**Background**

Hairdressers take bulk out of thick hair without shortening it. Salon suppliers want thinning scissors for this work, priced for trainees and everyday salon use. The maker is a small cutlery firm that also moulds plastics. It cannot grind deep gaps as narrow as 1 mm. It has few skilled fitters, so pieces must not need matching in pairs.

**Goals**

- One stroke cuts 45 to 65% of the hair in a lock, with no visible steps. The rest slides out of the shut blades without being pulled.
- The cutting length is at least 45 mm.
- The empty scissors shut with no more than 4 N at the finger rings.
- The blades open to at least 120 degrees for wiping.
- The salon can adjust the blade tension with its 0.8 x 5.5 mm flat screwdriver.

**Constraints**

- Volume: 50,000 a year. Factory cost: 5 euros or less.
- Shut, the scissors fit a pouch pocket of 185 x 65 mm.
- Mass: 40 g or less, because they are held for hours.
- Each finger opening is at least 25 x 17 mm.
- Firmest cut: 30 N at the rings, with the resistance near the tips.
- Shut, the rings bear a squeeze of 150 N without lasting damage.
- They meet wet hair, water and disinfectant every day and must not rust.

## Design

**What the hand and the hair ask**

Positions are measured from the pivot. The ring centres lie 84 mm behind it and the tips 65 mm in front.

- Firmest cut: 30 N x 84 / 61 = 41 N on each blade, 61 mm out.
- Squeeze when shut: 150 N at the rings. This is five times the cutting load, so it should not pass through the blades.

**Which hair is cut**

1. **One comb blade against one plain blade.** Hair on the tooth tips is cut and hair in the slots is spared. Two combs would also thin, but they double the slot work, and the cost aim speaks against that.

2. **28 slots, 0.9 mm wide at 2 mm pitch.** The tips take up 1.1 / 2 = 55% of the comb. Punched slots would be cheaper, but gaps and teeth need about 1.2 times the 2.5 mm strip, or 3 mm each. That leaves nine coarse teeth in 54 mm, which would cut in steps. Grinding the slots is beyond this shop, so their roots are drilled 1 mm across and the slots are sawn into the holes.

3. **A window for the spared hair.** When shut, the plain edge stops short of the slot roots by 1.1 mm at the tip and 2.3 mm at the third slot. The two slots nearest the pivot are shorter than the ones next to them. The edge slants back 1.3 degrees and ends in a round notch, which leaves them 0.9 and 1.2 mm.

4. **Grooved, ramped tooth tips.** A shallow V keeps hair from sliding off each tip. Between teeth the plain edge is unsupported, and I estimate that the next tooth hangs about 0.05 mm into its path. A 25 degree ramp on the inner face lifts the V's horns 0.064 mm, so the edge rides on instead of striking.

**Keeping the edges in touch**

5. **The blades are the spring.** Each is bowed toward the other, 0.84 mm at the free tip. The bow presses the edges together where they cross; a spring washer at the pivot would load only the pivot. I estimate 3 N or more on each tooth, still to be tested. Every blade is trued to one gauge, so none needs a chosen partner.

6. **A screw that never seats.** The comb turns on a 3.15 mm shank in a 3.2 mm bore. The shank ends 0.3 mm above the plain blade, so the screw can be turned in to raise the tension. The thread is M3 x 0.35: 1.65 mm of engagement gives 4.7 turns, and 30 degrees of screw moves 0.03 mm. Standard 0.5 mm pitch would give only 3.3 turns and a coarser setting. Thread lock holds the setting. A nylon washer separates the turning comb from the head.

**Steel where it cuts**

7. **Stainless 420, hardened to about 52 HRC.** It resists salon moisture, stamps well while soft and costs less than high-carbon cutlery grades. The blades are 2 mm thick at the pivot and taper to 1.3 mm at the tip.

8. **A spine 4.3 mm deep at the third slot, the first full one.** The bending stress there is 41 N x 47 mm / 5.3 mm³ = 360 MPa. The plain blade's notch leaves 3.7 mm: 41 x 51.6 / 4.3 = 490 MPa. With the local peaks I estimate 870 MPa at the slot root and 720 MPa in the notch, against a yield of about 1,400 MPa. Square slot roots would raise the peak further, hence the drilled ends.

**Plastic where it is held**

9. **Moulded rings on steel tangs.** One ring holds about 1.8 cm³. In steel it would weigh 14 g instead of 2.4 g, and two would take the scissors from 33 to about 56 g. Flat rings stamped with the blade would be lighter than that, but their 2.5 mm edges would press on the fingers and need rounding by hand.

10. **Egg-shaped openings, 28 x 19.5 mm, laid lengthwise.** Round 25 mm openings would make the scissors about 68 mm wide, too much for the pouch.

11. **Stops on the rings.** Two bosses meet 88.5 mm behind the pivot, only 4.5 mm from the line of the squeeze. A stop between the shanks would send 150 N x 55 mm = 8.2 N·m through the joint of steel and plastic. The ring wall sees at most about 150 x 4.5 / 12.7 mm³ = 53 MPa, a little more with its rounded edges. ABS yields at about 45 MPa. Glass-filled polyamide 6 holds about 100 MPa when moist.

12. **One handle shape, used twice.** The handle is centred on the plane where the blades meet, so the second is the first turned over, and one mould serves both. The tang is cranked 1 mm into the handle's middle, with 1.85 mm of plastic on each face, so the handle cools evenly. It runs 27.5 mm deep. The cutting moment of 1.64 N·m presses on its edges with about 6 x 1,640 / (2.5 x 27.5²) = 5.2 MPa.

13. **No separate opening stop.** The handles start 29 mm behind the pivot, and the mouth of the comb half's handle meets the plain blade's back at 153 degrees.

**Making the pieces**

- **Both blades:** stamped from 2.5 mm strip with bow and crank. Holes are made while the steel is soft. After hardening, the faces are ground, then the edges are honed. Bevels are flat so that a plain wheel can make them.
- **Comb blade:** roots drilled, heel milled and slots sawn before hardening. The slots are straight and open at the edge for the saw.
- **Plain blade:** tapped before hardening. The countersink takes the screw thread's run-out. The inner face is relieved 0.08 mm behind a 0.5 mm land, so that from 8 mm ahead of the pivot only the land rubs.
- **Handles:** moulded round finished blades, parted in the middle plane, with 1.5 degrees of draft. The mould closes on the flat steel shank.
- **Pivot screw:** stainless 420, headed from wire, slotted, thread rolled and hardened, with its shank ground.
- **Bought:** nylon washer, 3.2 x 7 x 0.5 mm, and medium thread lock.

**Putting a pair together**

1. Finish, true and clean both blades.
2. Mould a handle onto each.
3. Lay the comb half on the plain half, inner faces together.
4. Place the washer on the comb blade.
5. Put thread lock on the screw and drive it through washer and comb into the plain blade.
6. Set the screw so that the empty scissors shut with 1 to 2 N at the rings. Let the thread lock cure.
7. Check the bosses and the last slot's window, oil the pivot and make a trial cut.

**Check against the brief**

- Share cut, 45 to 65%: 55% by tooth width; to be tested on hair.
- No steps, no pulling: to be tested. The smallest window is 0.9 mm.
- Cutting length, 45 mm: met, 54 mm.
- Shutting force, 4 N: to be tested. It is set at 1 to 2 N, and I expect about 3 N briefly at the last teeth.
- Opening, 120 degrees: met, 153.
- Adjustment: the head's slot is 1 mm wide and takes the 0.8 x 5.5 mm screwdriver. Cured thread lock loses most of its grip when a salon resets the screw; whether the rest still holds is to be tested.
- Pouch, 185 x 65 mm: met, about 166 x 59 mm.
- Mass, 40 g: met, 33 g.
- Finger openings: met, 28 x 19.5 mm.
- 30 N cut and 150 N squeeze: the worked stresses are below yield; both to be tested. The cut repeats, so fatigue at the slot root and in the notch has still to be worked out; if it falls short, both spines must be deeper there.
- Rust: to be tested in disinfectant.
- 50,000 a year without pairing: the common bow gauge does away with pairing. Whether the few fitters can true 100,000 blades a year is to be tested: time a batch and set it against their hours.
- Cost, 5 euros: not costed. Steel, slotting, grinding, truing, moulding and fitting must be priced before release. The 420 strip, the single comb and the shared handle mould serve it.

Trade-offs:

- A hard object at the tips would overload the comb from about 48 N at the rings. The buyer must be asked whether that is enough.
- The last slot's 1.1 mm window varies by about 0.1 mm with the moulded stops, so every pair is checked.
- Edge pressure depends on truing the bow within 0.1 mm by hand. If the fitters' hours fall short, a setting fixture must take this over.
- Only thread lock keeps the tension. If what is left of its grip after a resetting doesn't hold, either the salon must renew it each time, or the screw needs a nylon locking patch, which isn't in the model yet.

design.py (build123d, millimetres) builds the pieces and their assembly, and ends with product, the parts list, where each made piece names the folder of its shop programs. Its other words: bodies: what moves as one, the first standing still; joins: how the copies of a body hold; joints: a tree, each at 0 in the pose drawn; holds_by: the pair that keeps a setting, or hand, or load; lifted: off the floor for this move; stops: copies that meet at the end of a range; order: each copy with the way it comes from, and how far; show: about six seconds of the product at work; yearly: how many are made in a year; spec: the ratings, loads, sizes and flows of such a product.

FILE: design.py
"""Hair thinning scissors: a comb blade and a plain blade on a slotted screw, with moulded ring handles."""
from math import cos, radians, sin, tan

from build123d import *


# Blades: the origin is the pivot and z = 0 the inner face; the tip points to -x, the edge to +y.
BLADE_T, STRIP_T = 2, 2.5  # the tang keeps the strip's thickness
TIP_X = -65.2
HALF_WIDTH = 6  # at the pivot
FRONT_ANGLE, BACK_ANGLE = 4, 1.7  # the front is the line of the tooth tips, which runs on into the shank
TAPER_X, TAPER_ANGLE = -16, 0.8  # the outer face falls toward the tip
LAND = 0.6  # thickness that the broad bevel leaves at the edge
# The set: each blade is bowed toward the other from the ride behind the screw, more tightly toward the tip. The bow is the
# scissors' spring: with the screw set so that they shut with 1 to 2 N at the rings, it presses each tooth on with 3 N or more.
BOW = [(12, -30, 5000), (-33, -62, 1400)]  # from x, to x and radius, when free; drawn sprung straight
GROUND_X = 31  # the inner face is ground to here
CRANK_X, CRANK_ANGLE, CRANK_R = 32, 10, 4  # the tang steps over into the middle of the handle

# Comb blade
COMB_BEVEL_ANGLE = 8
COMB_EDGE_ANGLE = 45  # the honed tooth tips
HEEL_R, HEEL_FILLET, HEEL_LEAN = 7, 1, 17  # the curved end of the broad bevel
HEEL_X, HEEL_INSET = -16, 4.1  # its centre: along the blade, and in from the tooth tips
SLOTS, SLOT_PITCH, SLOT_W = 28, 2, 0.9
ROOT_D = 1  # each slot ends in a drilled hole, where a square corner would start a crack
SLOT_X = -10  # the slot next to the pivot
ROOT_Y, SHORT_ROOTS_Y = -1.3, [1.3, -0.2]  # the two slots in the heel are shorter
GROOVE_ANGLE = 20  # flanks of the V that holds hair on each tooth tip
LEAD_ANGLE = 25  # the horns of each V are ramped on the inner face, so that the plain edge rides onto the tooth
BORE_D = 3.2

# Plain blade
PLAIN_EDGE_Y, PLAIN_SLANT = 0.2, 1.3  # at the tip; when shut, the edge leaves a window in each slot for the uncut hair
PLAIN_EDGE_ANGLE, PLAIN_HEEL_X = 60, -9.4  # the honed edge ends in a round notch, which also clears the shortest slot
PLAIN_BEVEL_ANGLE, PLAIN_BEVEL_SLANT = 15.5, 3  # the broad bevel narrows from the tip and runs out before the heel
HOLLOW, HOLLOW_LAND, HOLLOW_X = 0.08, 0.5, -8  # the inner face is relieved, so that only a land along the edge rubs

# Handle, in its blade's coordinates
COVER = 1.1  # plastic over the steel at the mouth
HANDLE_T, DRAFT = 2 * (BLADE_T + COVER), 1.5
MOUTH_X, MOUTH_Y, MOUTH_ANGLE, RAMP_L = 29.2, 5.5, 6.5, 4.5
OUTER_R, INNER_R = 1, 2
STOP_X, STOP_H = 88.5, 2.6
STOP_FACE, STOP_FOOT = (5, 3), (8, 4.6)  # length and height of the oval boss

# Pivot screw: M3 x 0.35 (ISO 261, fine), with a slot for a 0.8 x 5.5 screwdriver (ISO 2380)
WASHER_BORE, WASHER_D, WASHER_T = 3.2, 7, 0.5  # ISO 7089 nylon washer, M3: the comb blade slides on it
HEAD_D, HEAD_H, HEAD_RIM = 6.8, 1.7, 0.4
DRIVE_W, DRIVE_DEPTH, DRIVE_ANGLE = 1, 1, -40
THREAD_D, THREAD_PITCH, CHAMFER = 3, 0.35, 0.2
NECK_D = THREAD_D - 0.65 * THREAD_PITCH  # the blank that the thread is rolled from
TAKE_UP = 0.3  # the journal ends so far above the plain blade, so that the tension can be set
JOURNAL_D, JOURNAL_L = BORE_D - 0.05, WASHER_T + BLADE_T - TAKE_UP
SCREW_L = WASHER_T + 2 * BLADE_T + CHAMFER  # only its chamfer stands out of the plain blade
THREAD_L = SCREW_L - JOURNAL_L - CHAMFER - THREAD_PITCH
SINK_D = 3.7  # the tapped hole's countersink takes the thread's run-out

LEAN, PIVOT_Z = 1.1, 2.55
PIVOT = Plane(Pos(Z=PIVOT_Z) * Rot(Y=-LEAN))
OPEN_ANGLE = 153.5  # a handle's mouth meets the back of the other blade

# Ratings, in newtons at the rings: squeezed on their stop, and in the firmest cut near the tips
STOP_N, CUT_N, RING_X, CUT_X = 150, 30, 84, -61
TIP_N = round(CUT_N * RING_X / -CUT_X)


def front_y(x):
    return HALF_WIDTH + x * tan(radians(FRONT_ANGLE))


def back_y(x):
    return -HALF_WIDTH - x * tan(radians(BACK_ANGLE))


def edge_y(x):
    return PLAIN_EDGE_Y - (x - TIP_X) * tan(radians(PLAIN_SLANT))


# Outlines, as corners (x, y, radius). A blade runs from its tip along the back, round the tang and home along the front.
SHANK = [(11.6, back_y(11.6), 2), (18, 1, 22),
         (45, 5.1, 3), (48.5, 6.9, 2.5), (51.5, 5.9, 2), (57, 6.6, 1.5), (56, 12.3, 1.5), (46, 10.1, 20),
         (30, front_y(30), 20)]  # the tang is flared, and notched where the moment is low, to key it into the plastic
COMB_OUTLINE = [(TIP_X, -3.6, 2.8), (-54, back_y(-54), 60), *SHANK, (TIP_X, front_y(TIP_X), 0)]
PLAIN_OUTLINE = [(TIP_X, -4.4, 2.8), (-54, -5.1, 60), *SHANK, (-2, front_y(-2), 10),
                 (-9.2, -3.6, 2.4), (-11.6, edge_y(-11.6), 0), (TIP_X, PLAIN_EDGE_Y, 0)]  # its front runs under the comb
CRANK_END_X = CRANK_X + BLADE_T / 2 / tan(radians(CRANK_ANGLE))
MIDDLE = [(TIP_X - 1, BLADE_T / 2), (CRANK_X, BLADE_T / 2), (CRANK_END_X, 0), (STOP_X, 0)]  # of the strip, as (x, z)
HANDLE_OUTLINE = [(28, 1.5, 0), (64, 6.8, 110), (91.1, 0.6, 15.5), (103.9, 8.5, 9), (97.5, 22, 26), (80.2, 35.1, 16.5), (62.2, 15.5, 26),
                  (48.6, 11.5, 80), (28, 8.9, 0)]  # the mouth's side walls are thick enough to fill
RING_OPENING = [(65.6, 12.7, 7.5), (82.6, 4.7, 29.5), (101.2, 7.1, 6.5), (93, 22.4, 19.5), (81.4, 26.9, 10.5), (74, 22.9, 16)]

# The ground faces. The comb's bevel has its origin at the heel, the plain blade's at the tip.
COMB_BEVEL = Plane(Pos(HEEL_X, front_y(HEEL_X), LAND) * Rot(Z=FRONT_ANGLE) * Rot(X=-COMB_BEVEL_ANGLE))
PLAIN_BEVEL = Plane(Pos(TIP_X, PLAIN_EDGE_Y, LAND) * Rot(Z=PLAIN_BEVEL_SLANT) * Rot(X=-PLAIN_BEVEL_ANGLE))
HEEL = Plane(COMB_BEVEL.location * Pos(Y=-HEEL_INSET) * Rot(Z=-HEEL_LEAN))
TAPER = Plane(Pos(TAPER_X, 0, BLADE_T) * Rot(Y=-TAPER_ANGLE))

ROOTS_Y = SHORT_ROOTS_Y + [ROOT_Y] * (SLOTS - len(SHORT_ROOTS_Y))
SLOT_ROOTS = [(SLOT_X - k * SLOT_PITCH, y + ROOT_D / 2) for k, y in enumerate(ROOTS_Y)]  # the holes' centres

# The sharp edges on the inner faces, heel to tip. The comb's rises in each slot and dips in each tooth.
CREST, VALLEY = (width / 2 * tan(radians(GROOVE_ANGLE)) for width in (SLOT_W, SLOT_W - SLOT_PITCH))
HALF_PITCHES = [SLOT_X - k * SLOT_PITCH / 2 for k in range(2 * SLOTS + 1)]
COMB_EDGE = [(x, front_y(x) + (VALLEY if k % 2 else CREST)) for k, x in enumerate(HALF_PITCHES)]
PLAIN_EDGE = [(x, edge_y(x)) for x in (PLAIN_HEEL_X, TIP_X - 1)]
LEAD_IN = Plane(Pos(SLOT_X, front_y(SLOT_X) + VALLEY) * Rot(Z=FRONT_ANGLE) * Rot(X=LEAD_ANGLE))
HOLLOW_FLOOR = Plane(Pos(HOLLOW_X, edge_y(HOLLOW_X) - HOLLOW_LAND, HOLLOW) * Rot(Z=-PLAIN_SLANT))


def rounded(corners):
    with BuildSketch() as sketch:
        with BuildLine():
            FilletPolyline([c[:2] for c in corners], radius=[c[2] for c in corners], close=True)
        make_face()
    return sketch.sketch


def blade(outline, edge, edge_angle):
    """What both blades share: the cranked blank, its ground faces, the taper and the honed edge."""
    with BuildPart() as part:
        with BuildSketch(Plane.XZ):
            with BuildLine():
                FilletPolyline(MIDDLE, radius=CRANK_R + STRIP_T / 2)
            trace(line_width=STRIP_T)
        extrude(amount=3 * HALF_WIDTH, both=True)
        with BuildSketch():
            add(rounded(outline))
        extrude(amount=STRIP_T, both=True, mode=Mode.INTERSECT)
        with Locations((GROUND_X, 0, 0)):
            Box(-2 * TIP_X, 4 * HALF_WIDTH, STRIP_T, align=(Align.MAX, Align.CENTER, Align.MAX), mode=Mode.SUBTRACT)
        split(bisect_by=Plane.XY.offset(BLADE_T), keep=Keep.BOTTOM)
        split(bisect_by=TAPER, keep=Keep.BOTTOM)
        with BuildSketch():
            Polygon(*edge, (edge[-1][0], 2 * HALF_WIDTH), (edge[0][0], 2 * HALF_WIDTH), align=None)
        slope = Vector(0, -cos(radians(edge_angle)), sin(radians(edge_angle)))
        extrude(amount=2 * BLADE_T, dir=slope, mode=Mode.SUBTRACT)
    return part.part


def make_comb_blade():
    with BuildPart() as heel:
        with BuildSketch(HEEL):
            SlotCenterPoint((0, HEEL_R), (0, 0), 2 * HEEL_R)
        extrude(amount=2 * BLADE_T)
        fillet(heel.faces().sort_by(Axis(HEEL.location))[0].edges(), HEEL_FILLET)
    with BuildPart() as part:
        add(blade(COMB_OUTLINE, COMB_EDGE, COMB_EDGE_ANGLE))
        with BuildSketch(COMB_BEVEL):
            Rectangle(-TIP_X, 4 * HALF_WIDTH, align=(Align.MAX, Align.CENTER))
        extrude(amount=2 * BLADE_T, mode=Mode.SUBTRACT)
        add(heel.part, mode=Mode.SUBTRACT)
        with BuildSketch():
            with Locations(SLOT_ROOTS):
                Rectangle(SLOT_W, 2 * HALF_WIDTH, align=(Align.CENTER, Align.MIN))
                Circle(ROOT_D / 2)
        extrude(amount=BLADE_T, mode=Mode.SUBTRACT)
        with BuildSketch(LEAD_IN):
            Rectangle(-TIP_X, HALF_WIDTH, align=(Align.MAX, Align.CENTER))
        extrude(amount=-BLADE_T, mode=Mode.SUBTRACT)
        Hole(BORE_D / 2)
    return part.part


def make_plain_blade():
    with BuildPart() as part:
        add(blade(PLAIN_OUTLINE, PLAIN_EDGE, PLAIN_EDGE_ANGLE))
        with BuildSketch(PLAIN_BEVEL):
            with Locations((-1, 0)):
                Rectangle(PLAIN_HEEL_X - TIP_X, 4 * HALF_WIDTH, align=(Align.MIN, Align.CENTER))
        extrude(amount=2 * BLADE_T, mode=Mode.SUBTRACT)
        with BuildSketch(HOLLOW_FLOOR):
            Rectangle(-TIP_X, HALF_WIDTH, align=Align.MAX)
        extrude(amount=-BLADE_T, mode=Mode.SUBTRACT)
        with Locations(Rot(X=180)):
            CounterSinkHole(THREAD_D / 2, SINK_D / 2, counter_sink_angle=90)  # tapped
    return part.part


def handle_body():
    """The handle's outside, parted at z = 0."""
    with BuildPart() as part:
        with BuildSketch():
            add(rounded(HANDLE_OUTLINE))
            add(rounded(RING_OPENING), mode=Mode.SUBTRACT)
        extrude(amount=HANDLE_T / 2)
        draft(part.faces().filter_by(Plane.XY, reverse=True), Plane.XY, DRAFT)
        fillet(part.faces().sort_by(Axis.Z)[-1].inner_wires()[0].edges(), INNER_R)
        fillet(part.faces().sort_by(Axis.Z)[-1].outer_wire().edges().sort_by(Axis.X)[1:], OUTER_R)
        mirror(about=Plane.XY)
        # The mouth, with a ramp on the side that passes the other blade
        with BuildSketch(Plane(Pos(MOUTH_X, MOUTH_Y) * Rot(90, MOUTH_ANGLE, 0))):
            Polygon((0, -COVER), (0, HANDLE_T / 2), (-RAMP_L, HANDLE_T / 2), (-RAMP_L, -HANDLE_T / 2), (RAMP_L, -HANDLE_T / 2), align=None)
        extrude(amount=HALF_WIDTH, both=True, mode=Mode.SUBTRACT)
        # The closing stop
        for y, (length, height) in ((0, STOP_FACE), (STOP_H, STOP_FOOT)):
            with BuildSketch(Plane.XZ.offset(-y)):
                with Locations((STOP_X, 0)):
                    Ellipse(length / 2, height / 2)
        loft()
    return part.part


def make_handle():
    with BuildPart() as part:
        add(handle_body())
        add(make_plain_blade(), mode=Mode.SUBTRACT)  # both tangs are alike
    return part.part


def make_pivot_screw():
    with BuildPart() as part:
        with BuildSketch(Plane.XZ):
            with BuildLine():
                Polyline((0, HEAD_H), (0, -SCREW_L), (THREAD_D / 2 - CHAMFER, -SCREW_L), (THREAD_D / 2, CHAMFER - SCREW_L),
                         (THREAD_D / 2, THREAD_L - SCREW_L), (NECK_D / 2, THREAD_L - SCREW_L), (NECK_D / 2, -JOURNAL_L - CHAMFER),
                         (JOURNAL_D / 2, -JOURNAL_L), (JOURNAL_D / 2, 0), (HEAD_D / 2, 0), (HEAD_D / 2, HEAD_RIM))
                TangentArc((0, HEAD_H), (HEAD_D / 2, HEAD_RIM), tangent=(1, 0))
            make_face()
        revolve(axis=Axis.Z)
        with Locations((0, 0, HEAD_H)):
            Box(2 * HEAD_D, DRIVE_W, 2 * DRIVE_DEPTH, mode=Mode.SUBTRACT)
    return part.part


def make_nylon_washer():
    with BuildPart() as part:
        with BuildSketch():
            Circle(WASHER_D / 2)
            Circle(WASHER_BORE / 2, mode=Mode.SUBTRACT)
        extrude(amount=WASHER_T)
    return part.part


if __name__ == "__main__":
    upper = PIVOT.location
    lower = upper * Rot(X=180)
    handle = make_handle()
    assembly = Compound(children=[
        lower * make_plain_blade(),  # Plain blade-1
        lower * handle,  # Handle-1
        upper * make_comb_blade(),  # Comb blade-1
        upper * handle,  # Handle-2
        upper * Pos(Z=BLADE_T) * make_nylon_washer(),  # Nylon washer-1
        upper * Pos(Z=BLADE_T + WASHER_T) * Rot(Z=DRIVE_ANGLE) * make_pivot_screw(),  # Pivot screw, thread lock-1
    ])

product = {
    "name": "Hair thinning scissors",
    "yearly": 50000,
    "pieces": {
        "Plain blade": {"folder": "plain_blade", "material": "stainless steel 420", "finish": "polished stainless steel",
                        "threads": [{"male": False, "d": THREAD_D, "pitch": THREAD_PITCH,
                                     "from": [0, 0, (SINK_D - THREAD_D) / 2], "to": [0, 0, BLADE_T]}]},
        "Comb blade": {"folder": "comb_blade", "material": "stainless steel 420", "finish": "polished stainless steel"},
        "Handle": {"folder": "handle", "material": "PA6-GF30", "finish": "#1c483a plastic"},
        "Pivot screw, thread lock": {
            "folder": "pivot_screw", "material": "stainless steel 420", "finish": "polished stainless steel",
            "threads": [{"male": True, "d": THREAD_D, "pitch": THREAD_PITCH, "from": [0, 0, -SCREW_L], "to": [0, 0, THREAD_L - SCREW_L]}]},
        "Nylon washer": {"bought": "NYLON M3", "material": "PA6", "finish": "white plastic"},
    },
    "bodies": {"plain half": ["Plain blade-1", "Handle-1", "Pivot screw, thread lock-1", "Nylon washer-1"],
               "comb half": ["Comb blade-1", "Handle-2"]},
    "joins": [["Handle-1", "Plain blade-1", "overmould"], ["Handle-2", "Comb blade-1", "overmould"],
              ["Pivot screw, thread lock-1", "Plain blade-1", "glue"]],  # medium thread lock, which a screwdriver undoes
    "joints": [{"name": "open", "type": "hinge", "on": "plain half", "moves": "comb half",
                "at": [0, 0, PIVOT_Z], "axis": PIVOT.z_dir, "range": [0, OPEN_ANGLE],
                "holds_by": ["Nylon washer-1", "Comb blade-1"], "lifted": True}],
    "stops": [{"joint": "open", "at": 0, "between": ["Handle-2", "Handle-1"]},
              {"joint": "open", "at": OPEN_ANGLE, "between": ["Handle-2", "Plain blade-1"]}],
    "order": [
        {"put": ["Plain blade-1"]},
        {"put": ["Handle-1"], "from": PIVOT.x_dir, "travel": 45},  # both handles are moulded in place, not pushed on
        {"group": "comb half", "steps": [{"put": ["Comb blade-1"]}, {"put": ["Handle-2"], "from": PIVOT.x_dir, "travel": 45}]},
        {"put": ["@comb half"], "from": PIVOT.z_dir, "travel": 15},
        {"put": ["Nylon washer-1"], "from": PIVOT.z_dir, "travel": 10},
        {"put": ["Pivot screw, thread lock-1"], "from": PIVOT.z_dir, "travel": 12},
    ],
    "show": [{"move": {"open": angle}, "seconds": seconds}
             for angle, seconds in ((80, 1.4), (0, 1.4), (35, 0.8), (0, 0.8), (35, 0.8), (0, 0.8))],
    "spec": {"size": [166, 59, None], "grams": 33, "loads": [
        {"on": "Handle-2", "newtons": STOP_N, "way": [0, -1, 0], "at": PIVOT.from_local_coords((RING_X, 5, 0))},
        {"joint": "open", "newtons": CUT_N},
        {"on": "Comb blade-1", "newtons": TIP_N, "way": [0, -1, 0], "at": PIVOT.from_local_coords((CUT_X, 0, LAND))},
        {"on": "Plain blade-1", "newtons": TIP_N, "way": [0, 1, 0], "at": PIVOT.from_local_coords((CUT_X, 0, -LAND))}]},
}
